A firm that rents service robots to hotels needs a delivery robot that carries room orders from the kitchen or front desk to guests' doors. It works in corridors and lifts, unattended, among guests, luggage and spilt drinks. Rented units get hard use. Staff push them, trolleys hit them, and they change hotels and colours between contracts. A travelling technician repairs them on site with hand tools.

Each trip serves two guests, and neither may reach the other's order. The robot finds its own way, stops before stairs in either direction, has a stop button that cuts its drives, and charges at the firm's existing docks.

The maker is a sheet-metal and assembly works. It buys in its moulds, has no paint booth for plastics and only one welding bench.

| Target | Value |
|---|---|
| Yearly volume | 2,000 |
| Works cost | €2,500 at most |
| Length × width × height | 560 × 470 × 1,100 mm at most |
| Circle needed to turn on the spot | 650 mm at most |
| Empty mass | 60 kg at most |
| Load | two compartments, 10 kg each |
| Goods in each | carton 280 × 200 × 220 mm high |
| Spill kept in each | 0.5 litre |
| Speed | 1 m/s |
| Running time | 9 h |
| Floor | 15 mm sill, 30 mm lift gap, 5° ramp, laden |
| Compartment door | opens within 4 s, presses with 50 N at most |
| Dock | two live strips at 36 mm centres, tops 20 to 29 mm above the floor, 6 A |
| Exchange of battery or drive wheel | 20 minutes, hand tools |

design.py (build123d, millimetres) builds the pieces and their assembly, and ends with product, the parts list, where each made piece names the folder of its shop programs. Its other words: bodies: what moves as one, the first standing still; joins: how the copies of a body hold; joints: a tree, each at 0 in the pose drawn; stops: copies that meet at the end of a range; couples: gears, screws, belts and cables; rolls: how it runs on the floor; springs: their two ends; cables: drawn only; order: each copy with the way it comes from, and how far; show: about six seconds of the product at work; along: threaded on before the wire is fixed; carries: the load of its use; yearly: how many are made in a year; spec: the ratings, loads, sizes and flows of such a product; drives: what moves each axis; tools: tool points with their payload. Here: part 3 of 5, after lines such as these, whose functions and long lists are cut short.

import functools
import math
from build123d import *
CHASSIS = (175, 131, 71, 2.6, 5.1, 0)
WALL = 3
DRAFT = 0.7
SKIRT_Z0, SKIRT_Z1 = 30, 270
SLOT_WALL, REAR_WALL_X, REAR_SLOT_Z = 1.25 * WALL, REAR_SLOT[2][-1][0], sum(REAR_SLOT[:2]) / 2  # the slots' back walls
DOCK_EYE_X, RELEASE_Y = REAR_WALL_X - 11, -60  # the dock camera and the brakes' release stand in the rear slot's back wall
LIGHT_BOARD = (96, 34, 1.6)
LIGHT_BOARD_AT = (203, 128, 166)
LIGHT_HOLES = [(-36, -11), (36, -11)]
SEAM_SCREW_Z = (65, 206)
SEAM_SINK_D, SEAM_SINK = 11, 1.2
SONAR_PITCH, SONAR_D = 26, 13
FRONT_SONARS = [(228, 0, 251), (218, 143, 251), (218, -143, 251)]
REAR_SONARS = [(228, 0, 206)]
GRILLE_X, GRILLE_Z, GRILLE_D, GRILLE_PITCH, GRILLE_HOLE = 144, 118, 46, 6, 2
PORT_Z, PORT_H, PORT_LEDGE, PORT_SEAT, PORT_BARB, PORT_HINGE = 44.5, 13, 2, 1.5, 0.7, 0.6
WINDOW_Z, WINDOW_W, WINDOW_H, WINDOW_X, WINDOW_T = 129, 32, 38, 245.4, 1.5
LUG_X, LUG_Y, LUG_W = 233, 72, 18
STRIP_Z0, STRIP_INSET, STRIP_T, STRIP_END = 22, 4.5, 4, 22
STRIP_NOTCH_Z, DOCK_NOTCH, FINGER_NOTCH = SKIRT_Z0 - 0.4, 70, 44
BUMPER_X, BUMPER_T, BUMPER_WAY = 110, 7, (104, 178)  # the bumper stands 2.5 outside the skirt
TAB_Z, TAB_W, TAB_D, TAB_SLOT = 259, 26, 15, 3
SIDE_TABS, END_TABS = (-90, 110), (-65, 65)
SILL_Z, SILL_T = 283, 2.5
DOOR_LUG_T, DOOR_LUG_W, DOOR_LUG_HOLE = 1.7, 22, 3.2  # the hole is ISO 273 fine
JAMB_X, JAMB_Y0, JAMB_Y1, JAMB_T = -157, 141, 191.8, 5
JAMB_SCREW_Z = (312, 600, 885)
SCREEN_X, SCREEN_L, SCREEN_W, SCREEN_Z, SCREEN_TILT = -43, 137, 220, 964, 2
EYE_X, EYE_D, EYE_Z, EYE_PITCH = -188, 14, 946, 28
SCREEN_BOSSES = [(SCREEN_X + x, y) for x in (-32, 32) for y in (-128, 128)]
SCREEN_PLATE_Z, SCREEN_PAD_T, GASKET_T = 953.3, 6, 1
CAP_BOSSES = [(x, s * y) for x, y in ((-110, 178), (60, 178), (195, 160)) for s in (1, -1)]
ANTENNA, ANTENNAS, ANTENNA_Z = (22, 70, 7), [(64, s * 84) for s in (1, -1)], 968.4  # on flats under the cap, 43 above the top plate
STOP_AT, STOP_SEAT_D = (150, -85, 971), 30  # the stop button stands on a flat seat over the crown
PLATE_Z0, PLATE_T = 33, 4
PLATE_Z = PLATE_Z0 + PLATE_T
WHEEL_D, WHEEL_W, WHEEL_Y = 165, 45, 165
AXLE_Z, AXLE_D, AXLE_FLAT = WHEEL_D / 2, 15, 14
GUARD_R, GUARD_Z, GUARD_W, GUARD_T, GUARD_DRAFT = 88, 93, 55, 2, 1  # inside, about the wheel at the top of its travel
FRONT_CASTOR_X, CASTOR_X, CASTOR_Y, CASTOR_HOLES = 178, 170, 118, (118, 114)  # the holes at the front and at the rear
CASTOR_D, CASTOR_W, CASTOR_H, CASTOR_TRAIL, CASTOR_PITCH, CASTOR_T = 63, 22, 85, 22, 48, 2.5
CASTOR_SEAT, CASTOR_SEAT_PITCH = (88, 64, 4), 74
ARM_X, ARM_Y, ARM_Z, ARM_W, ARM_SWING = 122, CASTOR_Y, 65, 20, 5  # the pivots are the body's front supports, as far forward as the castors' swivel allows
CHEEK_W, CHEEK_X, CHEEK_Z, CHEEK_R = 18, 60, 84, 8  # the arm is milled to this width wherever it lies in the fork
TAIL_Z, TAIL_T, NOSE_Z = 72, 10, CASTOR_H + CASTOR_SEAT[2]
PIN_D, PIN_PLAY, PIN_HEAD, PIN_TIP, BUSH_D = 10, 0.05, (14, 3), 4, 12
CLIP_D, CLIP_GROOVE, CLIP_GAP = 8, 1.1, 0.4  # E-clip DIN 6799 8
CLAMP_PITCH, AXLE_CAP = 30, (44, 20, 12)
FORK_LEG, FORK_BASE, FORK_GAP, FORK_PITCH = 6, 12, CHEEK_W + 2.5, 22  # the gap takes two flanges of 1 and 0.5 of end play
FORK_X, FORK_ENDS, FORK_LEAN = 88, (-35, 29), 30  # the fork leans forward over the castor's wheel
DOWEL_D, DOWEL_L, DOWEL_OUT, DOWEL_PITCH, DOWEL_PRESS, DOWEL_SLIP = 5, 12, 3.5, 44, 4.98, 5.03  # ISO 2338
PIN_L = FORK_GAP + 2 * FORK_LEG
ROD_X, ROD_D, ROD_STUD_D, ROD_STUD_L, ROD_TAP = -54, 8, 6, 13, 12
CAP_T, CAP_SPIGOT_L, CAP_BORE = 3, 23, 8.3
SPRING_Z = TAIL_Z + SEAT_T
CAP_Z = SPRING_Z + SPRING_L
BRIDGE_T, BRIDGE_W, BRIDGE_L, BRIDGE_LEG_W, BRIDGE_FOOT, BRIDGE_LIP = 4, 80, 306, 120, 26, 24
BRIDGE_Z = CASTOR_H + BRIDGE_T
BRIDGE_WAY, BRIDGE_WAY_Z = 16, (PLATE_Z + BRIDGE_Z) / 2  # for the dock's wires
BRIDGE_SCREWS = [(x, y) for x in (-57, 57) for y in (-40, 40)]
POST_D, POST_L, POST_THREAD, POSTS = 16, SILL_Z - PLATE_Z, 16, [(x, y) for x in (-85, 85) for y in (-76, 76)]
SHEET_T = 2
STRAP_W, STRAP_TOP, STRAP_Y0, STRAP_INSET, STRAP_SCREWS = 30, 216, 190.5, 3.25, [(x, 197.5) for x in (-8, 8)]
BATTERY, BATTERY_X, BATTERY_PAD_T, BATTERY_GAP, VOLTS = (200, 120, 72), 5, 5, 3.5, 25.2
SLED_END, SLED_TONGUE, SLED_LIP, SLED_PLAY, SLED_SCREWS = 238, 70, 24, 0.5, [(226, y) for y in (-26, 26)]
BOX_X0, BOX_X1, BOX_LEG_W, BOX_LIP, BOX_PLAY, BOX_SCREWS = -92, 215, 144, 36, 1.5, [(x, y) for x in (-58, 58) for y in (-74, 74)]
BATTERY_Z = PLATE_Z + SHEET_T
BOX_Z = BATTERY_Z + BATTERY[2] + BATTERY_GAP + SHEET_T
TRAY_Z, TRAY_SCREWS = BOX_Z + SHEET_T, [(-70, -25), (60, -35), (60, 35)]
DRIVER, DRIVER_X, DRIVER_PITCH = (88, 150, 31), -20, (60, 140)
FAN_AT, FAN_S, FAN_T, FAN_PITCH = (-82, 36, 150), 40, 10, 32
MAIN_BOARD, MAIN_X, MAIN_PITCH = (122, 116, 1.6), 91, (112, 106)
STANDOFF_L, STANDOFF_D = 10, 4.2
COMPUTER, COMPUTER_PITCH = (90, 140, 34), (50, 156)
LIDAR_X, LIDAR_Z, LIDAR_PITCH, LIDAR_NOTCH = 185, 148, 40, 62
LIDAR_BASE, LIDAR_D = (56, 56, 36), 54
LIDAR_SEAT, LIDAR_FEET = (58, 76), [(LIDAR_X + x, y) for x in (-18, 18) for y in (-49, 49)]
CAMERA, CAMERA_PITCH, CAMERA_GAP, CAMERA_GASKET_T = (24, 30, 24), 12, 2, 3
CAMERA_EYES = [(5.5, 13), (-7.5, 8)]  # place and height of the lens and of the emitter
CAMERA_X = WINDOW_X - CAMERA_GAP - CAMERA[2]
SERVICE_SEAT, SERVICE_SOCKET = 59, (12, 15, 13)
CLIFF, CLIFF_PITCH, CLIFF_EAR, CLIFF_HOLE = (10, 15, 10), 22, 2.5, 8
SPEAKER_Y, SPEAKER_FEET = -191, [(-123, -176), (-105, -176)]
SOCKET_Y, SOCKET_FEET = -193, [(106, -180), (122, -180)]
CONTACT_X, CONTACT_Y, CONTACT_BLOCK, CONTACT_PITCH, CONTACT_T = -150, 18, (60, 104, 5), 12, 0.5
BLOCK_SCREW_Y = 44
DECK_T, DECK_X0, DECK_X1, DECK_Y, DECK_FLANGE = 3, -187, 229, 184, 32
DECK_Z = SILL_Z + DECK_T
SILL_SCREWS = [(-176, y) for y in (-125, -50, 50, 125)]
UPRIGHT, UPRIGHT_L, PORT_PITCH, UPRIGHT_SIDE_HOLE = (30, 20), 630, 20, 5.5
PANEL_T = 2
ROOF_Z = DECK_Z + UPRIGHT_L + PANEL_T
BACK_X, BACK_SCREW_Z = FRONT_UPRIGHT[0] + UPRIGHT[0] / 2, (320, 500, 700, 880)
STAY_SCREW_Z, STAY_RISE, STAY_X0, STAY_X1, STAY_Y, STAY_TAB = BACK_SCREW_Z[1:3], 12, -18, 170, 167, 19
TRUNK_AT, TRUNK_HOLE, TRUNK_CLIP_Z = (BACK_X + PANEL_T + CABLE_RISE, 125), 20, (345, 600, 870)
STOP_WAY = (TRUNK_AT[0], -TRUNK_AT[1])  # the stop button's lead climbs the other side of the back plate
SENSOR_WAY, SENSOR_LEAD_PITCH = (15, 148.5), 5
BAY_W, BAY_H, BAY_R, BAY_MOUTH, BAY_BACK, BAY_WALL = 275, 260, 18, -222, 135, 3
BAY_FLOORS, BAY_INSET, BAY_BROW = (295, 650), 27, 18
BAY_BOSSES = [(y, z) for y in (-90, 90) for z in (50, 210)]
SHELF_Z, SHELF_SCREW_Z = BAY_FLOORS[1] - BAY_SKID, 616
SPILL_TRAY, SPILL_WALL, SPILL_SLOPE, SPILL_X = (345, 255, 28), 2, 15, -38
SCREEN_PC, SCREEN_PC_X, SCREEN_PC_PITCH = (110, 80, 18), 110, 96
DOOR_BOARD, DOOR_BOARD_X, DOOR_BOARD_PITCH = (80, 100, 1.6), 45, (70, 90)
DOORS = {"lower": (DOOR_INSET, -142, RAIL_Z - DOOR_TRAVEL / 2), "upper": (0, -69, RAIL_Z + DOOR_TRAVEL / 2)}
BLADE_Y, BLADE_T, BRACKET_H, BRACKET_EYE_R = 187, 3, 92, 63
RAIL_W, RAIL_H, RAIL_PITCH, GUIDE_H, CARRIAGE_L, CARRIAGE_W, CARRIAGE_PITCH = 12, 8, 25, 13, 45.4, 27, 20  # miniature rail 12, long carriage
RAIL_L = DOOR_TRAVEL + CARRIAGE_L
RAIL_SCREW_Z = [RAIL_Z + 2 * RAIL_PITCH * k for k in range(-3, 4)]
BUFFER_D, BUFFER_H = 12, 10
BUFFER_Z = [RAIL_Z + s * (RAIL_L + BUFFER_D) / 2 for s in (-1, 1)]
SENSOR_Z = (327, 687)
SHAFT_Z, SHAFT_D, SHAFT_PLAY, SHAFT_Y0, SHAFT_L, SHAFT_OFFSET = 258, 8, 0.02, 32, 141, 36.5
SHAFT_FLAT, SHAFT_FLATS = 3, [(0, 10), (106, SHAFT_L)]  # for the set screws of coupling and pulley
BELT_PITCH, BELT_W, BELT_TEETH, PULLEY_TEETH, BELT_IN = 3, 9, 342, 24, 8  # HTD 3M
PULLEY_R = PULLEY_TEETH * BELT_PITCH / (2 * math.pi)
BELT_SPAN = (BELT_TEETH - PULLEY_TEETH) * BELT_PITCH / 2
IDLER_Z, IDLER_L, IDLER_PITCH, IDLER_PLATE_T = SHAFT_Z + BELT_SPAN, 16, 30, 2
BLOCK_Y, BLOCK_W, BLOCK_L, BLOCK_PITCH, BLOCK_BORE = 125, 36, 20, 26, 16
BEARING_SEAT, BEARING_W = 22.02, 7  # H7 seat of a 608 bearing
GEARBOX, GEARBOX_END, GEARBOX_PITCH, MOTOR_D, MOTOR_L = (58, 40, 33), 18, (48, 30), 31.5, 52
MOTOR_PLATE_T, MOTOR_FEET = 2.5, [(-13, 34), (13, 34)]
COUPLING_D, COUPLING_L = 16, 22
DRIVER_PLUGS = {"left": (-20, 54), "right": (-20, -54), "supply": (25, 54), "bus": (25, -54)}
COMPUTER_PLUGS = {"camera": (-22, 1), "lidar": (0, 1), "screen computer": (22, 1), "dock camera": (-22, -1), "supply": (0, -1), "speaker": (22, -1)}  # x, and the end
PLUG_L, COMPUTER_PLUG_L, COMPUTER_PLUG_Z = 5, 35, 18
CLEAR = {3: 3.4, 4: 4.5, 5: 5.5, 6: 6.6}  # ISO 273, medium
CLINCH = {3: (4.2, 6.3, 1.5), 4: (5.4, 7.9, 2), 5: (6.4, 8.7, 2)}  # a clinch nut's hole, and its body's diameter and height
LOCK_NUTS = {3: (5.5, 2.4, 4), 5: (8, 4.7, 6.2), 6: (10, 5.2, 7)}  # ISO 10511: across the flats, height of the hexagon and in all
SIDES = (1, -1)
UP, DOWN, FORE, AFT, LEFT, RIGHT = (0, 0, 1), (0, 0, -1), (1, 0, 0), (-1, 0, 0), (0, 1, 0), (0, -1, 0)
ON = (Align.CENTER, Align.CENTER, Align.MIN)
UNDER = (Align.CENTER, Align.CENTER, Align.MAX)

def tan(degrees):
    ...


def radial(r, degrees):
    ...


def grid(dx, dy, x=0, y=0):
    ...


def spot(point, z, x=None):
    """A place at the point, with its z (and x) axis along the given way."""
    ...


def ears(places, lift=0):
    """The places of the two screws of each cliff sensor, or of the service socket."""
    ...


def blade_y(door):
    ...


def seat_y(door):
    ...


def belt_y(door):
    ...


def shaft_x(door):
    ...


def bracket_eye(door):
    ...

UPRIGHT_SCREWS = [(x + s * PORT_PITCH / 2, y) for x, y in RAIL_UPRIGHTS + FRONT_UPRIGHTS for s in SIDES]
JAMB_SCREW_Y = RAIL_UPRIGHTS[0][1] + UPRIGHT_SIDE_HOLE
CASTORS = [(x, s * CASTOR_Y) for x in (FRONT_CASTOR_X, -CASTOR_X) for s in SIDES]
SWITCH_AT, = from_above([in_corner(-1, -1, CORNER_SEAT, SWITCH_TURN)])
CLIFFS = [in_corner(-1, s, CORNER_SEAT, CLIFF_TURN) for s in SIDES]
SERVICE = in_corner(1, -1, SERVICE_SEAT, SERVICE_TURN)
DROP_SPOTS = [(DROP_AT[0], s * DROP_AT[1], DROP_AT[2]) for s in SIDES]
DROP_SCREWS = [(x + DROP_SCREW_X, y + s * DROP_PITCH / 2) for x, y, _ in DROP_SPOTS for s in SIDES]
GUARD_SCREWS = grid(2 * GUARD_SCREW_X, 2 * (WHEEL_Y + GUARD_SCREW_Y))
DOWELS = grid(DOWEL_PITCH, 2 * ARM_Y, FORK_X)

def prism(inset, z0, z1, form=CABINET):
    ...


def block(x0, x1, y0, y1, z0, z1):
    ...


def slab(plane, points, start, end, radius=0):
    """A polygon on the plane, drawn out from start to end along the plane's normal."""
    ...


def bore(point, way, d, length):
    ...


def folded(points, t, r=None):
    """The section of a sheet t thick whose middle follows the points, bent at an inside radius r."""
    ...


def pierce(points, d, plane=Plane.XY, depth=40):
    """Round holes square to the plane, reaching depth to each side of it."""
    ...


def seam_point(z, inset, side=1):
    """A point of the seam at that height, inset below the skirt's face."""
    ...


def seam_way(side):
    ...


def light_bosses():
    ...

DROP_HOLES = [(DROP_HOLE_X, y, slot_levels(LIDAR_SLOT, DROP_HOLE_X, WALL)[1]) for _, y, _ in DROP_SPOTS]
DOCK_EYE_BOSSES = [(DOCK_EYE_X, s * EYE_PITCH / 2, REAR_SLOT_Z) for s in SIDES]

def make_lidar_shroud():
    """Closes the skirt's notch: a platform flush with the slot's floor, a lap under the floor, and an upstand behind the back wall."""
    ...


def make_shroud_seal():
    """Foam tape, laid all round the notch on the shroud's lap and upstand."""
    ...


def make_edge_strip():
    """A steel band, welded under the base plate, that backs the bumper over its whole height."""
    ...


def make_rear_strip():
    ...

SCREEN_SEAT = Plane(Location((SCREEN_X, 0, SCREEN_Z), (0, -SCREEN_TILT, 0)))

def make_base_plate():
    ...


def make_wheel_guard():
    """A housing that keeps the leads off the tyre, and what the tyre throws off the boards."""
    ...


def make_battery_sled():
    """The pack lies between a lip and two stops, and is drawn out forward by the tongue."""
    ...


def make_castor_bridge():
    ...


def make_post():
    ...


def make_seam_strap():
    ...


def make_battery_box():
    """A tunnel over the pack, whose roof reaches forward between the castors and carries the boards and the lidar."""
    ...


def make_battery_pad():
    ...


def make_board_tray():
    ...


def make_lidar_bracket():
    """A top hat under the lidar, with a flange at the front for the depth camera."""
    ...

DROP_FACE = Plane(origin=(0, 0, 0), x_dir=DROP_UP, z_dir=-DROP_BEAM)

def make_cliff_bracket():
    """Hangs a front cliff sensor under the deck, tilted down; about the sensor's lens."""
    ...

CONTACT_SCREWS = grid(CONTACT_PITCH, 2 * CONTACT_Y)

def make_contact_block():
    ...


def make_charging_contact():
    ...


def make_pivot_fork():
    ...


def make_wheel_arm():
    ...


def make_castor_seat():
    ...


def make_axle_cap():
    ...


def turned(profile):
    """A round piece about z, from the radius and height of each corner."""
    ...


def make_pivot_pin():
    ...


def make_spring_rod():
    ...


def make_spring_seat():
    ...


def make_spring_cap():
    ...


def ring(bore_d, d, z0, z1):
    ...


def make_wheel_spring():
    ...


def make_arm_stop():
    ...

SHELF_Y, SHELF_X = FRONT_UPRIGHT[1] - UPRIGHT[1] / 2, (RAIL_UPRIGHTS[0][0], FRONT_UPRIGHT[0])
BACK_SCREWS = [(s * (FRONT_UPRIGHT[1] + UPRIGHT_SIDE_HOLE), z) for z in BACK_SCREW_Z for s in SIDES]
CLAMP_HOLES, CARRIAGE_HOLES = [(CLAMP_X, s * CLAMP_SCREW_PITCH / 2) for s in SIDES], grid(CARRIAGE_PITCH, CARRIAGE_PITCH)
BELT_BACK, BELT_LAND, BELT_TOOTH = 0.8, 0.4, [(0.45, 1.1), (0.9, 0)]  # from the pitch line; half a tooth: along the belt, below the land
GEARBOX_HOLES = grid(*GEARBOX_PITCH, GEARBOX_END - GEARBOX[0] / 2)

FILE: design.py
def make_motor_bracket():
    t, y, top = MOTOR_PLATE_T, GEARBOX[2] / 2, SILL_Z - SHAFT_Z
    with BuildPart() as bracket:
        extrude(Plane.YZ * folded([(y + t / 2, -43), (y + t / 2, top - t / 2), (MOTOR_FEET[0][1] + 9, top - t / 2)], t), amount=22, both=True)
        face = Plane.XZ.offset(-y)
        add([*pierce([(0, 0)], 14, face, 4), *pierce([(x, z) for z, x in GEARBOX_HOLES], CLEAR[4], face, 4), *pierce(MOTOR_FEET, CLINCH[4][0], Plane.XY.offset(top), 4)], mode=Mode.SUBTRACT)
    return bracket.part


# ================================================================ Circuit boards
def board(size, holes):
    with BuildPart() as pcb:
        with BuildSketch():
            RectangleRounded(*size[:2], 2)
            with Locations(*holes):
                Circle(1.6, mode=Mode.SUBTRACT)
        extrude(amount=size[2])
    return pcb.part


def make_main_board():
    return board(MAIN_BOARD, grid(*MAIN_PITCH))


def make_door_board():
    return board(DOOR_BOARD, grid(*DOOR_BOARD_PITCH))


def make_light_board():
    return board(LIGHT_BOARD, LIGHT_HOLES)


# ================================================================ Bought units
HUB_BEARINGS = (-19, 8)  # where the two 6002 bearings begin along the axle
HUB_RIM_R, HUB_GAP_R = 63, 53.5


def make_hub_stator():
    """The fixed part of a hub motor: flatted axle with a collar that stops on the arm, wound core and encoder board; the leads leave by the axle's end at -z."""
    collar = ARM_Y + ARM_W / 2 - WHEEL_Y
    end = collar - ARM_W - 2
    with BuildPart() as stator:
        add(turned([(0, end), (AXLE_D / 2 - 0.5, end), (AXLE_D / 2, end + 0.5), (AXLE_D / 2, collar), (10, collar), (10, -23), (AXLE_D / 2, -23), (AXLE_D / 2, -10),
                    (10, -10), (10, 3), (36, 3), (36, -7), (40, -7), (40, 7), (36, 7), (36, 6), (10, 6), (10, 8), (AXLE_D / 2, 8), (AXLE_D / 2, 17), (0, 17)]))
        with PolarLocations(46, 27):
            Box(14, 6, 14)
            Box(8, 9, 22)
        add(ring(18, 56, 6, 7.6))
        add(block(-8, 8, -9, AXLE_D / 2 - AXLE_FLAT, end, collar), mode=Mode.SUBTRACT)
        add(bore((0, 0, end), UP, 9.2, 6), mode=Mode.SUBTRACT)
    return stator.part


def make_hub_brake():
    return turned([(10, 3), (35.5, 3), (35.5, -12.8), (21, -12.8), (21, -9), (10, -9)])


def make_hub_brake_lining():
    return ring(44, 70, -15, -13)


def make_hub_inner_rings():
    with BuildPart() as rings:
        add([ring(AXLE_D, 20.4, z, z + 9) for z in HUB_BEARINGS])
    return rings.part


def make_hub_outer_rings():
    with BuildPart() as rings:
        add([ring(20.8, 32, z, z + 9) for z in HUB_BEARINGS])
    return rings.part


def make_hub_shell():
    with BuildPart() as shell:
        add(turned([(0, 22), (20, 22), (26, 18), (56, 18), (58, 21), (HUB_RIM_R, 21), (HUB_RIM_R, -21), (59.5, -21), (59.5, -15), (HUB_GAP_R + 3, -15), (HUB_GAP_R + 3, 14), (20, 14), (20, 8),
                    (16, 8), (16, 17), (13, 17), (13, 19), (0, 19)]))
    return shell.part


def make_hub_magnets():
    with BuildPart() as magnets:
        add(ring(2 * HUB_GAP_R, 2 * HUB_GAP_R + 6, -7.5, 7.5))
        with PolarLocations(HUB_GAP_R, 30):
            Box(4, 1, 16, mode=Mode.SUBTRACT)
    return magnets.part


def make_hub_cover():
    with BuildPart() as cover:
        add(turned([(7.8, -22), (20, -22), (24, -19), (59.5, -19), (59.5, -15), (20, -15), (20, -10), (16, -10), (16, -19), (13, -19), (13, -20), (7.8, -20)]))
        with Locations((0, 0, -19)):
            with PolarLocations(55, 6):
                Cylinder(3, 2, align=UNDER)
    return cover.part


def make_tyre():
    with BuildPart() as tyre:
        add(ring(2 * HUB_RIM_R, WHEEL_D, -WHEEL_W / 2, WHEEL_W / 2))
        fillet([e for e in tyre.edges().filter_by(GeomType.CIRCLE) if e.radius > HUB_RIM_R + 1], 9)
        add([ring(WHEEL_D - 4, WHEEL_D + 2, z - 1, z + 1) for z in (-9, -3, 3, 9)], mode=Mode.SUBTRACT)
    return tyre.part


CASTOR_AXLE = (-CASTOR_TRAIL, 0, CASTOR_D / 2 - CASTOR_H)


def make_castor_plate():
    with BuildPart() as plate:
        with BuildSketch():
            RectangleRounded(60, 60, 5)
            with GridLocations(CASTOR_PITCH, CASTOR_PITCH, 2, 2):
                Circle(3.2, mode=Mode.SUBTRACT)
        extrude(amount=-CASTOR_T)
        add(turned([(0, -1), (14.5, -1), (14.5, -CASTOR_T), (18.5, -6), (4, -6), (4, -12.7), (6, -12.7), (4, -14.5), (0, -14.5)]))  # upper race and king pin
    return plate.part


def make_castor_fork():
    x, _, z = CASTOR_AXLE
    with BuildPart() as fork:
        extrude(Plane.YZ * folded([(-14, z - 10), (-14, -11.5), (14, -11.5), (14, z - 10)], 2, 3), amount=40, both=True)
        with BuildSketch(Plane.XZ):
            with Locations((x, z)):
                Circle(8)
            Polygon((-20, -10), (-20, -18), (x - 8, z), (x + 6, z - 5), (20, -18), (20, -10), align=None)
        extrude(amount=20, both=True, mode=Mode.INTERSECT)
        add(turned([(0, -10.5), (20, -10.5), (18.5, -6.2), (0, -6.2)]))  # lower race
        Cylinder(4.1, 40, mode=Mode.SUBTRACT)
        add(pierce([(x, z)], 6, Plane.XZ, 16))
        for s in SIDES:  # the axle bolt's head and nut
            with BuildSketch(Plane(origin=(x, s * 15, z), z_dir=(0, s, 0))):
                RegularPolygon(5, 6, major_radius=False)
            extrude(amount=3)
    return fork.part


def make_castor_wheel():
    with BuildPart() as wheel:
        Cylinder(CASTOR_D / 2, CASTOR_W)
        fillet(wheel.edges().filter_by(GeomType.CIRCLE), 4)
        add([ring(16, CASTOR_D - 16, z, z + 6) for z in (-CASTOR_W / 2, CASTOR_W / 2 - 6)], mode=Mode.SUBTRACT)
        Cylinder(8, 25.6)
        Cylinder(3.1, 30, mode=Mode.SUBTRACT)
    return wheel.part


def make_pivot_bush():
    return turned([(PIN_D / 2, 1), (9, 1), (9, 0), (BUSH_D / 2, 0), (BUSH_D / 2, -5.2), (BUSH_D / 2 - 0.4, -6), (PIN_D / 2, -6)])


def rail_bar(length, play):
    w, n, h = RAIL_W / 2 + play, RAIL_W / 2 - 1 + play, RAIL_H
    half = [(w, -play), (w, h * 0.45), (n, h * 0.58), (n, h * 0.68), (w, h * 0.8), (w, h + play)]
    return slab(Plane.YZ, [*half, *[(-y, z) for y, z in half[::-1]]], -length / 2, length / 2)


def make_rail():
    with BuildPart() as rail:
        add(rail_bar(RAIL_L, 0))
        with Locations((0, 0, RAIL_H)):
            with GridLocations(RAIL_PITCH, 1, 13, 1):
                CounterBoreHole(1.75, 3, 4.5)
    return rail.part


def make_carriage():
    with BuildPart() as carriage:
        with Locations((0, 0, 3)):
            Box(32.4, CARRIAGE_W, GUIDE_H - 3, align=ON)
            Box(CARRIAGE_L, 26.2, GUIDE_H - 3.5, align=ON)
        add(rail_bar(CARRIAGE_L, 0.1), mode=Mode.SUBTRACT)
        add([bore((x, y, GUIDE_H), DOWN, 3, 3.5) for x, y in CARRIAGE_HOLES], mode=Mode.SUBTRACT)
    return carriage.part


def make_door_buffer():
    return turned([(1.6, 0), (BUFFER_D / 2, 0), (BUFFER_D / 2, BUFFER_H - 1), (BUFFER_D / 2 - 1, BUFFER_H), (3.1, BUFFER_H), (3.1, 4), (1.6, 4)])


def make_end_sensor():
    with BuildPart() as sensor:
        Box(26, 8, 8, align=ON)
        with Locations((-8, 0, 8)):
            Cylinder(3.5, 3, align=ON)
        Hole(CLEAR[3] / 2)
    return sensor.part


def belt_point(s, h):
    """The point that lies s along the belt's loop and h outside its pitch line."""
    s, turn = s % (BELT_TEETH * BELT_PITCH), math.pi * PULLEY_R
    for way, start, centre in ((1, 0, BELT_SPAN), (-1, BELT_SPAN + turn, 0)):
        along = s - start
        if along < BELT_SPAN:
            return Vector(BELT_SPAN - centre + way * along, way * (PULLEY_R + h))
        if along < BELT_SPAN + turn:
            return Vector(centre, 0) + radial(way * (PULLEY_R + h), 90 - math.degrees((along - BELT_SPAN) / PULLEY_R))


def make_belt():
    inside = [belt_point((k + 0.5) * BELT_PITCH + side * u, -BELT_LAND - depth) for k in range(BELT_TEETH) for side in (-1, 1) for u, depth in BELT_TOOTH[::side]]
    with BuildPart() as belt:
        with BuildSketch(mode=Mode.PRIVATE) as back:
            SlotCenterPoint((BELT_SPAN / 2, 0), (BELT_SPAN, 0), 2 * (PULLEY_R + BELT_BACK))
        extrude(Pos(0, 0, -BELT_W / 2) * Face(back.sketch.wire(), [Wire.make_polygon(inside)]), amount=BELT_W, dir=UP)
    return belt.part


PULLEY_FACE, PULLEY_FLANGE, PULLEY_HUB_L, SET_SCREW_L = 10.3, 1.2, 7.5, 5


def toothed_wheel():
    """The flanged, toothed rim of a pulley, about the middle of its belt."""
    r = PULLEY_R - BELT_LAND - 0.02
    with BuildPart() as wheel:
        with BuildSketch():
            Circle(r)
            with PolarLocations(r, PULLEY_TEETH, 180 / PULLEY_TEETH):
                Polygon((0.3, 1.15), (-1.3, 0.55), (-1.3, -0.55), (0.3, -1.15), align=None, mode=Mode.SUBTRACT)
        extrude(amount=PULLEY_FACE / 2, both=True)
        with Locations(*[(0, 0, s * (PULLEY_FACE + PULLEY_FLANGE) / 2) for s in SIDES]):
            Cylinder(13, PULLEY_FLANGE)
    return wheel.part


PULLEY_SCREW_Z = -PULLEY_FACE / 2 - PULLEY_FLANGE - PULLEY_HUB_L / 2
PULLEY_SCREWS = [(PULLEY_SCREW_Z, AFT, SHAFT_FLAT), (PULLEY_SCREW_Z, LEFT, (SHAFT_D - SHAFT_PLAY) / 2)]  # height, way, and where the tip bears
COUPLING_SCREWS = [(-6, AFT, SHAFT_FLAT), (6, AFT, SHAFT_FLAT)]


def make_set_screw():
    with BuildPart() as grub:
        Cylinder(2, SET_SCREW_L, align=UNDER)
        chamfer(grub.edges().sort_by(Axis.Z)[0], 0.48)
        with BuildSketch():
            RegularPolygon(1, 6, major_radius=False)
        extrude(amount=-2, mode=Mode.SUBTRACT)
    return grub.part


def make_pulley():
    with BuildPart() as pulley:
        add(toothed_wheel())
        with Locations((0, 0, PULLEY_SCREW_Z)):
            Cylinder(8, PULLEY_HUB_L)
        Cylinder(SHAFT_D / 2, 40, mode=Mode.SUBTRACT)
        add([bore((0, 0, z), way, 4, 9) for z, way, _ in PULLEY_SCREWS], mode=Mode.SUBTRACT)
    return pulley.part


def make_coupling():
    with BuildPart() as coupling:
        add(ring(SHAFT_D, COUPLING_D, -COUPLING_L / 2, COUPLING_L / 2))
        chamfer(coupling.edges().filter_by(GeomType.CIRCLE), 0.4)
        add([bore((0, 0, z), way, 4, 9) for z, way, _ in COUPLING_SCREWS], mode=Mode.SUBTRACT)
    return coupling.part


def make_idler_wheel():
    with BuildPart() as wheel:
        add(toothed_wheel())
        Cylinder(4.05, 20, mode=Mode.SUBTRACT)
    return wheel.part


def make_idler_sleeve():
    end, face = IDLER_L / 2, PULLEY_FACE / 2 + PULLEY_FLANGE + 0.1
    return turned([(2.55, -end), (5, -end), (5, -face), (4, -face), (4, face), (5, face), (5, end), (2.55, end)])


def make_door_gearbox():
    with BuildPart() as gearbox:
        with Locations((GEARBOX_END - GEARBOX[0] / 2, 0)):
            Box(*GEARBOX)
        fillet(gearbox.edges().filter_by(Axis.Z), 3)
        Cylinder(6.5, GEARBOX[2] + 2)
        Cylinder(SHAFT_D / 2 + 0.05, 50, mode=Mode.SUBTRACT)
        add([bore((x, y, GEARBOX[2] / 2), DOWN, 4, 6) for x, y in GEARBOX_HOLES], mode=Mode.SUBTRACT)
    return gearbox.part


def make_door_motor():
    with BuildPart() as motor:
        with BuildSketch(Plane.YZ.offset(GEARBOX_END - GEARBOX[0])):
            Circle(MOTOR_D / 2)
        extrude(amount=-MOTOR_L)
        fillet(motor.faces().sort_by(Axis.X)[0].edges(), 1.5)
        add(bore((GEARBOX_END - GEARBOX[0] - MOTOR_L, 0, 0), AFT, MOTOR_D - 5, 10))  # the encoder's cap
    return motor.part


def make_door_motor_shaft():
    with BuildPart() as shaft:
        Cylinder(SHAFT_D / 2, GEARBOX[2] + 30)
        chamfer(shaft.edges().filter_by(GeomType.CIRCLE), 0.4)
        with Locations(*[(-SHAFT_FLAT - SHAFT_D / 2, 0, s * (GEARBOX[2] / 2 + 9)) for s in SIDES]):
            Box(SHAFT_D, SHAFT_D, 12, mode=Mode.SUBTRACT)
    return shaft.part


def make_bearing_inner():
    return ring(SHAFT_D, 12.5, 0, BEARING_W)


def make_bearing_outer():
    with BuildPart() as outer:
        add(ring(12.7, 22, 0, BEARING_W))
        chamfer([e for e in outer.edges().filter_by(GeomType.CIRCLE) if e.radius > 10], 0.3)
    return outer.part


def make_battery():
    with BuildPart() as pack:
        Box(*BATTERY, align=ON)
        fillet(pack.edges(), 4)
    return pack.part


def cased(size, holes, flange, fins):
    """A finned case, with a flange at each end that has the given holes."""
    length, width, height = size
    with BuildPart() as case:
        Box(length, width, height, align=ON)
        fillet(case.edges().filter_by(Axis.Z), 3)
        Box(length - 8, flange, 2, align=ON)
        with Locations(*holes):
            Hole(CLEAR[4] / 2)
        with Locations((0, 0, height)):
            with GridLocations(0, 7, 1, fins):
                Box(length + 2, 4, 8, mode=Mode.SUBTRACT)
    return case.part


def make_wheel_driver():
    length, width, height = DRIVER
    with BuildPart() as driver:
        add(cased((length, width - 22, height), grid(*DRIVER_PITCH), width, 11))
        with Locations(*[(x, y, height) for x, y in DRIVER_PLUGS.values()]):
            Box(28, 12, PLUG_L, align=ON)
    return driver.part


def make_computer():
    with BuildPart() as computer:
        add(cased(COMPUTER, grid(*COMPUTER_PITCH), COMPUTER_PITCH[1] + 12, 17))
        with Locations(*[(x, s * COMPUTER[1] / 2, COMPUTER_PLUG_Z) for x, s in COMPUTER_PLUGS.values()]):  # sockets
            Box(14, 2, 9)
    return computer.part


def make_screen_computer():
    length, width, _ = SCREEN_PC
    with BuildPart() as computer:
        add(cased(SCREEN_PC, [(0, s * SCREEN_PC_PITCH / 2) for s in SIDES], SCREEN_PC_PITCH + 12, 9))
        with Locations((-length / 2, 0, 9), (-length / 2, 20, 9), (25, width / 2, 9), (40, width / 2, 9)):  # plugs
            Box(2 * PLUG_L, 2 * PLUG_L, 7)
    return computer.part


def make_antenna():
    with BuildPart() as antenna:
        Box(*ANTENNA, align=UNDER)
        fillet(antenna.edges().filter_by(Axis.Z), 6)
    return antenna.part


def make_fan_frame():
    with BuildPart() as frame:
        with BuildSketch():
            RectangleRounded(FAN_S, FAN_S, 3)
            Circle(18.7, mode=Mode.SUBTRACT)
            with GridLocations(FAN_PITCH, FAN_PITCH, 2, 2):
                Circle(1.75, mode=Mode.SUBTRACT)
        extrude(amount=FAN_T)
        Cylinder(10.5, 2, align=ON)
        with PolarLocations(14.5, 3):
            Box(10, 2, 2, align=ON)
    return frame.part


def make_fan_rotor():
    with BuildPart() as rotor:
        with Locations((0, 0, 5.8)):
            Cylinder(10.5, 7.6)
            with PolarLocations(13.8, 7):
                Box(7.6, 7.5, 0.9, rotation=(40, 0, 0))
    return rotor.part


def make_lidar_base():
    with BuildPart() as base:
        Box(*LIDAR_BASE, align=ON)
        fillet(base.edges().filter_by(Axis.Z), 6)
        add([bore((x, y, 0), UP, 3, 7) for x, y in grid(LIDAR_PITCH, LIDAR_PITCH)], mode=Mode.SUBTRACT)
    return base.part


def make_lidar_head():
    return turned([(0, LIDAR_BASE[2]), (LIDAR_D / 2, LIDAR_BASE[2]), (LIDAR_D / 2, 50), (23, 72), (20, 74), (0, 74)])


def make_depth_camera():
    with BuildPart() as camera:
        Box(*CAMERA, align=ON)
        fillet(camera.edges().filter_by(Axis.Z), 2)
        add([bore((0, v, CAMERA[2]), DOWN, height - 3, 0.5) for v, height in CAMERA_EYES], mode=Mode.SUBTRACT)
        add([bore((s * CAMERA_PITCH / 2, 0, 0), UP, 3, 6) for s in SIDES], mode=Mode.SUBTRACT)
    return camera.part


def eared(size):
    """A small case with an ear at each side for an M3 screw."""
    with BuildPart() as case:
        with BuildSketch():
            RectangleRounded(CLIFF[0], CLIFF_PITCH + 8, 3)
            with GridLocations(0, CLIFF_PITCH, 1, 2):
                Circle(CLEAR[3] / 2, mode=Mode.SUBTRACT)
        extrude(amount=CLIFF_EAR)
        Box(*size, align=ON)
    return case.part


def make_cliff_sensor():
    """It looks through the sheet that it is screwed to."""
    with BuildPart() as sensor:
        add(eared(CLIFF))
        add(bore((0, 0, 0), UP, CLIFF_HOLE - 2, 0.5), mode=Mode.SUBTRACT)
    return sensor.part


def make_service_socket():
    with BuildPart() as socket:
        add(eared(SERVICE_SOCKET))
        add(bore((SERVICE_SOCKET[0] / 2, 0, PORT_Z - PLATE_Z), AFT, 7, 8), mode=Mode.SUBTRACT)
    return socket.part


def make_bumper():
    """A contact edge, bent round the front of the edge strip."""
    with BuildPart() as bumper:
        add(prism(STRIP_INSET - BUMPER_T, STRIP_Z0, STRIP_NOTCH_Z, CHASSIS))
        fillet(bumper.edges().filter_by(Plane.XY), 2)
        add([prism(STRIP_INSET, 0, 50, CHASSIS), block(-260, BUMPER_X, -230, 230, 0, 50)], mode=Mode.SUBTRACT)
    return bumper.part


def make_sonar():
    with BuildPart() as sonar:
        Box(44, 18, 1.6, align=UNDER)
        with GridLocations(SONAR_PITCH, 0, 2, 1):
            Cylinder(SONAR_D / 2 - 0.2, 14, align=ON)
            Box(10, 5, 1.6 + PLUG_L, align=UNDER)  # sockets for the bus, in and out
        Hole(CLEAR[3] / 2)
    return sonar.part


def make_top_camera():
    with BuildPart() as camera:
        Box(20, EYE_PITCH + 8, 1.6, align=UNDER)
        Cylinder(EYE_D / 2 - 0.2, 11, align=ON)
        add([bore((0, 0, 11), DOWN, 7, 0.8), *pierce([(0, s * EYE_PITCH / 2) for s in SIDES], CLEAR[3])], mode=Mode.SUBTRACT)
    return camera.part


SCREEN_T = 6


def make_screen_body():
    with BuildPart() as body:
        Box(SCREEN_L + 12, SCREEN_W + 10, SCREEN_T, align=UNDER)
        fillet(body.edges().filter_by(Axis.Z), 3)
        Box(SCREEN_L - 7, SCREEN_W - 7, 1, align=UNDER, mode=Mode.SUBTRACT)
    return body.part


def make_screen_glass():
    with BuildPart() as glass:
        Box(SCREEN_L - 9, SCREEN_W - 9, 1, align=UNDER)
    return glass.part


def make_speaker_frame():
    with BuildPart() as frame:
        with BuildSketch():
            RectangleRounded(52, 52, 5)
            Circle(22, mode=Mode.SUBTRACT)
            with GridLocations(42, 42, 2, 2):
                Circle(CLEAR[3] / 2, mode=Mode.SUBTRACT)
        extrude(amount=1)
        add(turned([(22, 0), (23, 0), (21, -18), (19, -18), (19, -21), (20, -21), (20, -29), (19, -29), (19, -32), (0, -32), (0, -17), (20.2, -17)]))
    return frame.part


def make_speaker_cone():
    return turned([(24, 1), (24, 1.4), (21.5, 1.4), (19.5, 2.6), (17.5, 1.2), (8, -10), (0, -7), (0, -7.4), (8, -10.5), (17.8, 0.8), (19.5, 2.1), (21.4, 1)])


def make_stop_body():
    with BuildPart() as body:
        add(turned([(6.7, 5), (9, 5), (10, 4), (10, 0), (8, 0), (8, -9.5), (7.8, -9.5), (7.8, -10), (0, -10), (0, -0.5), (6.7, -0.5)]))
    return body.part


def make_stop_head():
    with BuildPart() as head:
        with Locations((0, 0, 13)):
            Cylinder(15, 14, align=ON)
        fillet(head.edges().group_by(Axis.Z)[-1], 5)
        with Locations((0, 0, 4)):
            Cylinder(6.6, 10, align=ON)
        with BuildSketch(Plane.XY.offset(27)):  # the arrows for the twist release
            for turn in (0, 120, 240):
                SlotArc(CenterArc((0, 0), 6.5, turn, 70), 1.2)
        extrude(amount=-0.6, mode=Mode.SUBTRACT)
    return head.part


def make_stop_contacts():
    with BuildPart() as contacts:
        with Locations((0, 0, -10)):
            Box(17.6, 17.8, 18, align=UNDER)
        with Locations((0, 0, -28)):
            with GridLocations(9, 13, 2, 2):
                Box(2.8, 0.5, 6, align=UNDER)
    return contacts.part


def nut(d, across, height):
    with BuildPart() as hexagon:
        with BuildSketch():
            RegularPolygon(across / 2, 6, major_radius=False)
            Circle(d / 2, mode=Mode.SUBTRACT)
        extrude(amount=height)
    return hexagon.part


def make_button_nut():
    return nut(16, 19, 4)


def make_power_switch():
    return turned([(0, 2.5), (6, 2.5), (6, 1.5), (9, 1.5), (9, 0), (8, 0), (8, -14), (7, -14), (7, -26), (0, -26)])


def make_charging_socket():
    return turned([(2.9, 2), (5, 2), (5, 0), (4, 0), (4, -8), (3.25, -8), (3.25, -13), (0, -13), (0, 1), (1, 1), (1, -7), (2.9, -7)])


def make_socket_nut():
    return nut(8, 10, 2)


def make_lock_nut(d):
    across, hexagon, height = LOCK_NUTS[d]
    with BuildPart() as lock_nut:
        add([nut(d, across, hexagon), ring(d, 0.9 * across, hexagon, height)])
    return lock_nut.part


def make_e_clip():
    with BuildPart() as clip:
        add(ring(8, 16, 0, 1))
        add(slab(Plane.XY, [(0, -3.3), (3, -3.3), (9, -5), (9, 5), (3, 3.3), (0, 3.3)], -1, 2), mode=Mode.SUBTRACT)
    return clip.part


def make_dowel():
    with BuildPart() as dowel:
        Cylinder(DOWEL_D / 2, DOWEL_L, align=ON)
        chamfer(dowel.edges().filter_by(GeomType.CIRCLE), 0.5)
    return dowel.part


def make_standoff():
    return ring(3, STANDOFF_D, 0, STANDOFF_L)


def make_clinch_nut(d):
    shank, body, height = CLINCH[d]
    return turned([(d / 2, height), (body / 2, height), (body / 2, 0), (shank / 2, 0), (shank / 2, -0.9), (d / 2, -0.9)])


def make_grommet(hole, t):
    with BuildPart() as grommet:
        with Locations((0, 0, -1), (0, 0, t + 1)):
            Cylinder(1.15 * hole / 2, 2)
        fillet(grommet.edges().filter_by(GeomType.CIRCLE), 0.8)
        Cylinder(hole / 2, t, align=ON)
        Hole(hole / 2 - 2.5)
    return grommet.part


def make_cable_clip():
    """A base with a sprung hook; the cables run along y."""
    with BuildPart() as clip:
        Box(16, 16, 1.5, align=ON)
        extrude(Plane.XZ * folded([(-7.4, 1), (-7.4, 9), (7.4, 9), (7.4, 3.5)], 1.2), amount=4, both=True)
    return clip.part


HEADS = {"ISO4762": {3: (5.5, 3, 2.5), 5: (8.5, 5, 4), 6: (10, 6, 5)},  # diameter, height, key
         "ISO7380": {3: (5.7, 1.65, 2), 4: (7.6, 2.2, 2.5), 5: (9.5, 2.75, 3), 6: (10.5, 3.3, 4)},
         "ISO10642": {3: (6.72, 1.86, 2)},
         "TAPPING": {2.9: (5.5, 2.4, 0), 3.5: (6.6, 2.9, 0), 4.2: (8, 3.5, 0)}}


@functools.cache
def make_screw(size):
    kind, sizes = size.split()
    d, length = map(float, sizes.lstrip("M").split("x"))
    across, height, key = HEADS[kind][d]
    r, tip, top = across / 2, (0.12 * d if key else 0.8 * d), (0 if kind == "ISO10642" else height)
    shank = [(0, top), (0, -length), (d / 2 - tip if key else 0.1 * d, -length), (d / 2, tip - length), (d / 2, top - height)]
    with BuildPart() as screw:
        with BuildSketch(Plane.XZ):
            with BuildLine():
                if kind == "ISO10642":
                    Polyline(*shank, (r, 0), close=True)
                else:
                    shoulder, crest = ((r, 0.9 * height), (0.9 * r, height)) if kind == "ISO4762" else ((r, (0.15 if key else 0.55) * height), (0.55 * r, height))
                    Polyline(crest, *shank, (r, 0), shoulder)
                    RadiusArc(shoulder, crest, -0.8 * r)
            make_face()
        revolve(axis=Axis.Z)
        with BuildSketch(Plane.XY.offset(top)):
            if key:
                RegularPolygon(key / 2, 6, major_radius=False)
            else:
                Rectangle(0.5 * across, 0.13 * across)
                Rectangle(0.13 * across, 0.5 * across)
        extrude(amount=-0.55 * height, mode=Mode.SUBTRACT)
    return screw.part


# ================================================================ Places
HERE, TURNED = Location(), Rot(0, 0, 180)
ENDS = (HERE, TURNED)  # front, rear; or left, right
OUT = {1: LEFT, -1: RIGHT}
RAILS = [(door, s) for door in DOORS for s in SIDES]


def level(points, z, way=UP):
    return [spot((x, y, z), way, FORE) for x, y in points]


def axial(x, y, z, side):
    """A place on a shaft that runs across the robot: z outward, y up."""
    return spot((x, side * y, z), OUT[side], (-side, 0, 0))


def on_upright(door, side, z, out=0, x=0, along=FORE):
    """A place on the outer face of a door's upright."""
    return spot((DOORS[door][1] + x, side * (seat_y(door) + out), z), OUT[side], along)


def on_shaft(door, y, side=1, z=SHAFT_Z):
    return spot((shaft_x(door), side * y, z), OUT[side], UP)


def on_plane(plane, points, lift, flip=False):
    return [plane.location * Pos(u, v, lift) * Rot(180 * flip, 0, 0) for u, v in points]


def of_skirts(points, lift):
    """The places of screws that go into a skirt from inside."""
    return [spot((x - lift, y, z), AFT) for x, y, z in points]


CAMERA_SEAT = Plane(origin=(CAMERA_X, 0, WINDOW_Z), x_dir=LEFT, z_dir=FORE)
HUBS = [axial(0, WHEEL_Y, AXLE_Z, s) for s in SIDES]
PIVOTS = [axial(ARM_X, ARM_Y + PIN_L / 2, ARM_Z, s) for s in SIDES]
RODS = [(ROD_X, s * ARM_Y) for s in SIDES]
CLAMP_Z = AXLE_Z + AXLE_D / 2 - AXLE_FLAT
CASTOR_PLACES = level(CASTORS, CASTOR_H)
FAN = Plane(origin=FAN_AT, x_dir=LEFT, z_dir=AFT)
SPEAKER = Plane(origin=(-GRILLE_X, SPEAKER_Y, GRILLE_Z), x_dir=FORE, z_dir=RIGHT)
STOP_BUTTON = spot(STOP_AT, UP, FORE)
RELEASE_BUTTON = TURNED * spot((REAR_WALL_X, RELEASE_Y, REAR_SLOT_Z), FORE, UP)
DOCK_EYE = TURNED * spot((DOCK_EYE_X, 0, REAR_SLOT_Z), FORE, UP)
DROPS = [Pos(point) * DROP_FACE.location for point in DROP_SPOTS]
WINDOWS = [spot((WINDOW_X, 0, WINDOW_Z), FORE, LEFT), *[Location(point, (0, -DRAFT, 0)) for point in DROP_HOLES]]
SCREEN = SCREEN_SEAT.location * Pos(0, 0, -0.7)
CONTACT_Z = PLATE_Z0 - CONTACT_BLOCK[2]
CONTACT_BOLTS = [(CONTACT_X + x, y) for x, y in CONTACT_SCREWS]
LIGHTS = [(LIGHT_BOARD_AT[0] - LIGHT_BOARD[2], s * LIGHT_BOARD_AT[1], LIGHT_BOARD_AT[2]) for s in SIDES]
BRACKETS = {(door, s): Location((DOORS[door][1], s * blade_y(door), DOORS[door][2]), (90 - 90 * s, 0, 0)) for door, s in RAILS}
BLOCKS = [axial(shaft_x(door), BLOCK_Y, SHAFT_Z, s) for door, s in RAILS]
BEARINGS = [place * Pos(0, 0, BLOCK_L / 2 - BEARING_W) for place in BLOCKS]
SPILL_PLACES = [Location((SPILL_X, 0, floor + (SPILL_X - BAY_MOUTH) * tan(DRAFT)), (0, -DRAFT, 0)) for floor in BAY_FLOORS]
STAYS = [Location((0, 0, z - s * STAY_RISE), (90 - 90 * s, 0, 0)) for s, z in zip(SIDES, STAY_SCREW_Z)]
SCREEN_PC_SCREWS = [(SCREEN_PC_X, s * SCREEN_PC_PITCH / 2) for s in SIDES]

CABLE_CLIPS = {"Back plate-1": [spot((BACK_X + PANEL_T, y, z), FORE, LEFT) for _, y in (TRUNK_AT, STOP_WAY) for z in TRUNK_CLIP_Z],
               "Rail upright-3": [spot((DOORS["upper"][1], seat_y("upper") - UPRIGHT[1], z), RIGHT, UP) for z in SENSOR_Z],
               "Shelf-1": [spot((SENSOR_WAY[0], SHELF_Y, SHELF_Z - 19), LEFT, FORE)]}

# ---- What each set of screws holds, its size, and where the heads bear. Machine screws have a lock nut, or a locking patch on their thread
FASTENINGS = {
    "contacts": ("ISO7380 M3x10", level(CONTACT_BOLTS, CONTACT_Z, DOWN)),
    "contact block": ("ISO7380 M4x10", level([(CONTACT_X, s * BLOCK_SCREW_Y) for s in SIDES], CONTACT_Z, DOWN)),
    **{("castor", n): ("ISO7380 M6x16", level(grid(CASTOR_PITCH, CASTOR_PITCH, *point), CASTOR_H - CASTOR_T, DOWN)) for n, point in enumerate(CASTORS, 1)},
    **{("castor seat", s): ("ISO7380 M6x16", level([(FRONT_CASTOR_X + k * CASTOR_SEAT_PITCH / 2, s * ARM_Y) for k in SIDES], CASTOR_H, DOWN)) for s in SIDES},
    "bridge": ("ISO7380 M6x16", level([(x - CASTOR_X, y) for x, y in BRIDGE_SCREWS], PLATE_Z0, DOWN)),
    "corners": ("ISO7380 M3x6", ears([*CLIFFS, SERVICE], CLIFF_EAR)),
    **{("cliff sensor", s): ("ISO7380 M3x6", ears([place], CLIFF_EAR)) for s, place in zip(SIDES, DROPS)},
    "cliff brackets": ("ISO7380 M3x6", level(DROP_SCREWS, SILL_Z - SHEET_T, DOWN)),
    "guards": ("ISO7380 M4x6", level(GUARD_SCREWS, PLATE_Z + GUARD_T)),
    "computer": ("ISO7380 M4x6", level(grid(*COMPUTER_PITCH, -CASTOR_X), BRIDGE_Z + 2)),
    "depth camera": ("ISO7380 M3x6", on_plane(CAMERA_SEAT, [(s * CAMERA_PITCH / 2, 0) for s in SIDES], -SHEET_T, True)),
    "lidar": ("ISO7380 M3x6", level(grid(LIDAR_PITCH, LIDAR_PITCH, LIDAR_X), LIDAR_Z - SHEET_T, DOWN)),
    "lidar bracket": ("ISO7380 M4x6", level(LIDAR_FEET, BOX_Z + SHEET_T)),
    "forks": ("ISO7380 M6x16", level(grid(FORK_PITCH, 2 * ARM_Y, FORK_X), PLATE_Z0, DOWN)),
    "rods": ("ISO4762 M5x12", level(RODS, PLATE_Z0, DOWN)),
    **{("axle", s): ("ISO4762 M6x25", level([(x * CLAMP_PITCH / 2, s * ARM_Y) for x in SIDES], CLAMP_Z - AXLE_CAP[2], DOWN)) for s in SIDES},
    "straps": ("ISO7380 M4x8", level([(x, s * y) for x, y in STRAP_SCREWS for s in SIDES], PLATE_Z0, DOWN)),
    "battery box": ("ISO7380 M4x6", level(BOX_SCREWS, PLATE_Z + SHEET_T)),
    "sled": ("ISO7380 M4x6", level(SLED_SCREWS, BATTERY_Z)),
    "fan": ("ISO7380 M3x14", on_plane(FAN, grid(FAN_PITCH, FAN_PITCH), FAN_T)),
    "tray": ("ISO7380 M4x6", level(TRAY_SCREWS, TRAY_Z)),
    "wheel driver": ("ISO7380 M4x6", level(grid(*DRIVER_PITCH, DRIVER_X), TRAY_Z + 2)),
    "main board": ("ISO7380 M3x6", level(grid(*MAIN_PITCH, MAIN_X), BOX_Z + STANDOFF_L + MAIN_BOARD[2])),
    "small brackets": ("ISO7380 M4x6", level([*SPEAKER_FEET, *SOCKET_FEET], PLATE_Z + SHEET_T)),
    "speaker": ("ISO7380 M3x6", on_plane(SPEAKER, grid(42, 42), 1)),
    "post feet": ("ISO7380 M6x16", level(POSTS, PLATE_Z0, DOWN)),
    "post heads": ("ISO7380 M6x16", level(POSTS, DECK_Z)),
    "sill": ("ISO7380 M3x6", level(SILL_SCREWS, SILL_Z - SILL_T, DOWN)),
    "door board": ("ISO7380 M3x6", level(grid(*DOOR_BOARD_PITCH, DOOR_BOARD_X), DECK_Z - STANDOFF_L - DOOR_BOARD[2], DOWN)),
    **{("gearbox", door): ("ISO7380 M4x8", on_plane(Plane(on_shaft(door, 0)), GEARBOX_HOLES, GEARBOX[2] / 2 + MOTOR_PLATE_T)) for door in DOORS},
    **{("hubs", door): ("ISO4026 M4x5", [on_shaft(door, y, s) * spot(Vector(way) * (tip + SET_SCREW_L) + (0, 0, z), way)
                                         for s in SIDES for y, grubs in ((SHAFT_Y0, COUPLING_SCREWS), (belt_y(door), PULLEY_SCREWS)) for z, way, tip in grubs]) for door in DOORS},
    "motor brackets": ("ISO7380 M4x8", level([(shaft_x(door) + x, y) for door in DOORS for x, y in MOTOR_FEET], DECK_Z)),
    "bearing blocks": ("ISO7380 M4x10", level([p for door in DOORS for p in grid(BLOCK_PITCH, 2 * BLOCK_Y, shaft_x(door))], DECK_Z)),
    "upright feet": ("ISO7380 M5x16", level(UPRIGHT_SCREWS, SILL_Z, DOWN)),
    "upright heads": ("ISO7380 M5x16", level(UPRIGHT_SCREWS, ROOF_Z)),
    **{("rail", door, s): ("ISO4762 M3x10", [on_upright(door, s, z, RAIL_H - 4.5) for z in RAIL_SCREW_Z]) for door, s in RAILS},
    "buffers": ("ISO4762 M3x10", [on_upright(door, s, z, 4) for door, s in RAILS for z in BUFFER_Z]),
    "end sensors": ("ISO7380 M3x14", [on_upright(door, 1, z, 8) for door in DOORS for z in SENSOR_Z]),
    **{("idler", door, s): ("ISO4762 M5x25", [on_shaft(door, belt_y(door) - IDLER_L / 2, s, IDLER_Z) * Rot(180, 0, 0)]) for door, s in RAILS},
    "idler plates": ("ISO7380 M3x8", [on_upright(door, s, IDLER_Z + k * IDLER_PITCH / 2, IDLER_PLATE_T) for door, s in RAILS for k in SIDES]),
    "shelf": ("ISO7380 M4x8", [spot((x, s * (SHELF_Y - PANEL_T), SHELF_SCREW_Z), OUT[-s]) for x in SHELF_X for s in SIDES]),
    "back plate": ("ISO7380 M4x8", [spot((BACK_X + PANEL_T, y, z), FORE) for y, z in BACK_SCREWS if z not in STAY_SCREW_Z]),
    "stays": ("ISO7380 M4x10", [spot((BACK_X + 2 * PANEL_T, y, z), FORE) for y, z in BACK_SCREWS if z in STAY_SCREW_Z]),
    "screen computer": ("ISO7380 M4x6", level(SCREEN_PC_SCREWS, ROOF_Z + 2)),
    "screen plate": ("TAPPING 2.9x9.5", level(SCREEN_BOSSES, SCREEN_PLATE_Z - PANEL_T, DOWN)),
    "top camera": ("TAPPING 2.9x9.5", level([(EYE_X, s * EYE_PITCH / 2) for s in SIDES], EYE_Z - 1.6, DOWN)),
    "top cap": ("TAPPING 4.2x13", level(CAP_BOSSES, ROOF_Z - PANEL_T, DOWN)),
    "jambs": ("ISO7380 M4x10", [spot((JAMB_X - JAMB_T, s * JAMB_SCREW_Y, z), AFT) for z in JAMB_SCREW_Z for s in SIDES]),
    "liners": ("TAPPING 3.5x13", [spot((BACK_X + PANEL_T, y, floor + z), FORE) for floor in BAY_FLOORS for y, z in BAY_BOSSES]),
    **{("door", door): ("ISO7380 M3x8", [spot((bracket_eye(door).X, s * bracket_eye(door).Y, DOORS[door][2] + k * (BRACKET_H / 2 + DOOR_LUG_T)), (0, 0, k))
                                          for s in SIDES for k in SIDES]) for door in DOORS},
    **{("carriages", door): ("ISO10642 M3x6", [on_upright(door, s, DOORS[door][2] + z, GUIDE_H + BLADE_T, x) for s in SIDES for x, z in CARRIAGE_HOLES]) for door in DOORS},
    **{("clamps", door): ("TAPPING 2.9x13", [on_upright(door, s, DOORS[door][2] + z, GUIDE_H + BLADE_T, x) for s in SIDES for x, z in CLAMP_HOLES]) for door in DOORS},
    "side panels": ("ISO7380 M3x6", [spot((x, s * (DECK_Y + WALL), TAB_Z), OUT[s]) for x in SIDE_TABS for s in SIDES]),
    "end panel": ("ISO7380 M3x6", [spot((DECK_X1 + WALL, y, TAB_Z), FORE) for y in END_TABS]),
    "front skirt": ("TAPPING 2.9x9.5", of_skirts([*light_bosses(), *FRONT_SONARS], LIGHT_BOARD[2])),
    "rear skirt": ("TAPPING 2.9x9.5", [TURNED * place for place in of_skirts([*light_bosses(), *REAR_SONARS, *DOCK_EYE_BOSSES], LIGHT_BOARD[2])]),
    "lugs": ("ISO7380 M4x8", level(grid(2 * LUG_X, 2 * LUG_Y), SKIRT_Z0, DOWN)),
    "seams": ("ISO7380 M5x8", [spot(seam_point(z, SEAM_SINK, s), seam_way(s)) for z in SEAM_SCREW_Z for s in SIDES]),
    "spring caps": ("ISO10511 M6", level(RODS, CAP_Z + CAP_T)),
}

# ---- The screws that go into nuts: the nut, and the grip between it and the head
NUTS = {
    "contacts": ("ISO10511 M3", CONTACT_BLOCK[2] + CONTACT_T),
    **{("castor", n): ("ISO10511 M6", CASTOR_T + (CASTOR_SEAT[2] if x > 0 else BRIDGE_T)) for n, (x, _) in enumerate(CASTORS, 1)},
    "bridge": ("ISO10511 M6", PLATE_T + BRIDGE_T),
    **{("idler", door, s): ("ISO10511 M5", IDLER_L + IDLER_PLATE_T) for door, s in RAILS},
    "fan": ("CLINCH M3", FAN_T + SHEET_T),
    "speaker": ("CLINCH M3", 1 + SHEET_T),
    **{("cliff sensor", s): ("CLINCH M3", CLIFF_EAR + SHEET_T) for s in SIDES},
    "straps": ("CLINCH M4", PLATE_T + SHEET_T),
    "tray": ("CLINCH M4", 2 * SHEET_T),
    "lidar bracket": ("CLINCH M4", 2 * SHEET_T),
    "wheel driver": ("CLINCH M4", 2 + SHEET_T),
    "motor brackets": ("CLINCH M4", DECK_T + MOTOR_PLATE_T),
    "screen computer": ("CLINCH M4", 2 + PANEL_T),
    "seams": ("CLINCH M5", STRAP_INSET + SHEET_T - SEAM_SINK),
}
FASTENINGS |= {("nuts", key): (size, [place * Pos(0, 0, -grip) * Rot(180, 0, 0) for place in FASTENINGS[key][1]]) for key, (size, grip) in NUTS.items()}


def copies(piece, places):
    return [place * piece for place in places]


def places_of(size):
    return [place for kind, places in FASTENINGS.values() if kind == size for place in places]


def screws(size):
    return copies(make_screw(size), places_of(size))


if __name__ == "__main__":
    assembly = Compound(children=[
        Pos(0, 0, PLATE_Z0) * make_base_plate(),  # Base plate-1
        Pos(-CASTOR_X, 0, PLATE_Z) * make_castor_bridge(),  # Castor bridge-1
        *copies(make_castor_seat(), CASTOR_PLACES[:2]),  # Castor seat
        *copies(make_castor_plate(), CASTOR_PLACES),  # Castor plate
        *copies(make_castor_fork(), CASTOR_PLACES),  # Castor fork
        *copies(make_castor_wheel(), [place * spot(CASTOR_AXLE, LEFT) for place in CASTOR_PLACES]),  # Castor wheel
        *copies(make_post(), level(POSTS, PLATE_Z)),  # Post
        *copies(make_seam_strap(), [Pos(0, 0, PLATE_Z) * end for end in ENDS]),  # Seam strap
        HERE * make_edge_strip(),  # Edge strip-1
        TURNED * make_rear_strip(),  # Rear strip-1
        HERE * make_bumper(),  # Bumper-1
        *copies(make_cliff_sensor(), [*DROPS, *CLIFFS]),  # Cliff sensor
        *copies(make_cliff_bracket(), [Pos(point) for point in DROP_SPOTS]),  # Cliff bracket
        SERVICE * make_service_socket(),  # Service socket-1
        Pos(CONTACT_X, 0, PLATE_Z0) * make_contact_block(),  # Contact block-1
        *copies(make_charging_contact(), level([(CONTACT_X, s * CONTACT_Y) for s in SIDES], PLATE_Z0)),  # Charging contact
        *copies(make_grommet(BRIDGE_WAY, BRIDGE_T), [spot((BRIDGE_W / 2 - BRIDGE_T / 2 - CASTOR_X, 0, BRIDGE_WAY_Z), FORE), Pos(*BUMPER_WAY, PLATE_Z0)]),  # Bridge grommet
        spot((*SWITCH_AT, PLATE_Z0), DOWN) * make_power_switch(),  # Power switch-1
        Pos(*SWITCH_AT, PLATE_Z) * make_button_nut(),  # Switch nut-1
        *copies(make_pivot_fork(), level([(FORK_X, s * ARM_Y) for s in SIDES], PLATE_Z)),  # Pivot fork
        *copies(make_dowel(), level(DOWELS, PLATE_Z - DOWEL_OUT)),  # Dowel
        *copies(make_pivot_pin(), PIVOTS),  # Pivot pin
        *copies(make_e_clip(), [place * Pos(0, 0, -PIN_L - CLIP_GAP - 1.05) for place in PIVOTS]),  # E-clip
        *copies(make_pivot_bush(), [spot((ARM_X, s * ARM_Y + k * CHEEK_W / 2, ARM_Z), OUT[k]) for s in SIDES for k in SIDES]),  # Pivot bush
        *copies(make_wheel_arm(), level([(0, s * ARM_Y) for s in SIDES], AXLE_Z)),  # Wheel arm
        *copies(make_axle_cap(), level([(0, s * ARM_Y) for s in SIDES], CLAMP_Z)),  # Axle cap
        *copies(make_hub_stator(), HUBS),  # Hub stator
        *copies(make_hub_brake(), HUBS),  # Hub brake
        *copies(make_hub_brake_lining(), HUBS),  # Hub brake lining
        *copies(make_hub_inner_rings(), HUBS),  # Hub inner rings
        *copies(make_hub_outer_rings(), HUBS),  # Hub outer rings
        *copies(make_hub_shell(), HUBS),  # Hub shell
        *copies(make_hub_magnets(), HUBS),  # Hub magnets
        *copies(make_hub_cover(), HUBS),  # Hub cover
        *copies(make_tyre(), HUBS),  # Tyre
        *copies(make_wheel_guard(), [end * Pos(0, WHEEL_Y, PLATE_Z) for end in ENDS]),  # Wheel guard
        *copies(make_spring_rod(), level(RODS, PLATE_Z)),  # Spring rod
        *copies(make_arm_stop(), [*level(RODS, PLATE_Z), *level(RODS, CAP_Z - CAP_SPIGOT_L, DOWN)]),  # Arm stop
        *copies(make_spring_seat(), level(RODS, TAIL_Z)),  # Spring seat
        *copies(make_wheel_spring(), level(RODS, SPRING_Z)),  # Wheel spring
        *copies(make_spring_cap(), level(RODS, CAP_Z)),  # Spring cap
        Pos(BATTERY_X, 0, BATTERY_Z) * make_battery(),  # Battery-1
        Pos(0, 0, PLATE_Z) * make_battery_sled(),  # Battery sled-1
        Pos(0, 0, BOX_Z - SHEET_T - BATTERY_PAD_T) * make_battery_pad(),  # Battery pad-1
        Pos(0, 0, PLATE_Z) * make_battery_box(),  # Battery box-1
        Pos(0, 0, BOX_Z) * make_board_tray(),  # Board tray-1
        *copies(make_standoff(), [*level(grid(*MAIN_PITCH, MAIN_X), BOX_Z), *level(grid(*DOOR_BOARD_PITCH, DOOR_BOARD_X), DECK_Z, DOWN)]),  # Standoff
        Pos(MAIN_X, 0, BOX_Z + STANDOFF_L) * make_main_board(),  # Main board-1
        Pos(DRIVER_X, 0, TRAY_Z) * make_wheel_driver(),  # Wheel driver-1
        FAN.location * make_fan_frame(),  # Fan frame-1
        FAN.location * make_fan_rotor(),  # Fan rotor-1
        Pos(-CASTOR_X, 0, BRIDGE_Z) * make_computer(),  # Computer-1
        Pos(LIDAR_X, 0, BOX_Z) * make_lidar_bracket(),  # Lidar bracket-1
        Pos(LIDAR_X, 0, LIDAR_Z) * make_lidar_base(),  # Lidar base-1
        Pos(LIDAR_X, 0, LIDAR_Z) * make_lidar_head(),  # Lidar head-1
        HERE * make_lidar_shroud(),  # Lidar shroud-1
        HERE * make_shroud_seal(),  # Shroud seal-1
        CAMERA_SEAT.location * make_depth_camera(),  # Depth camera-1
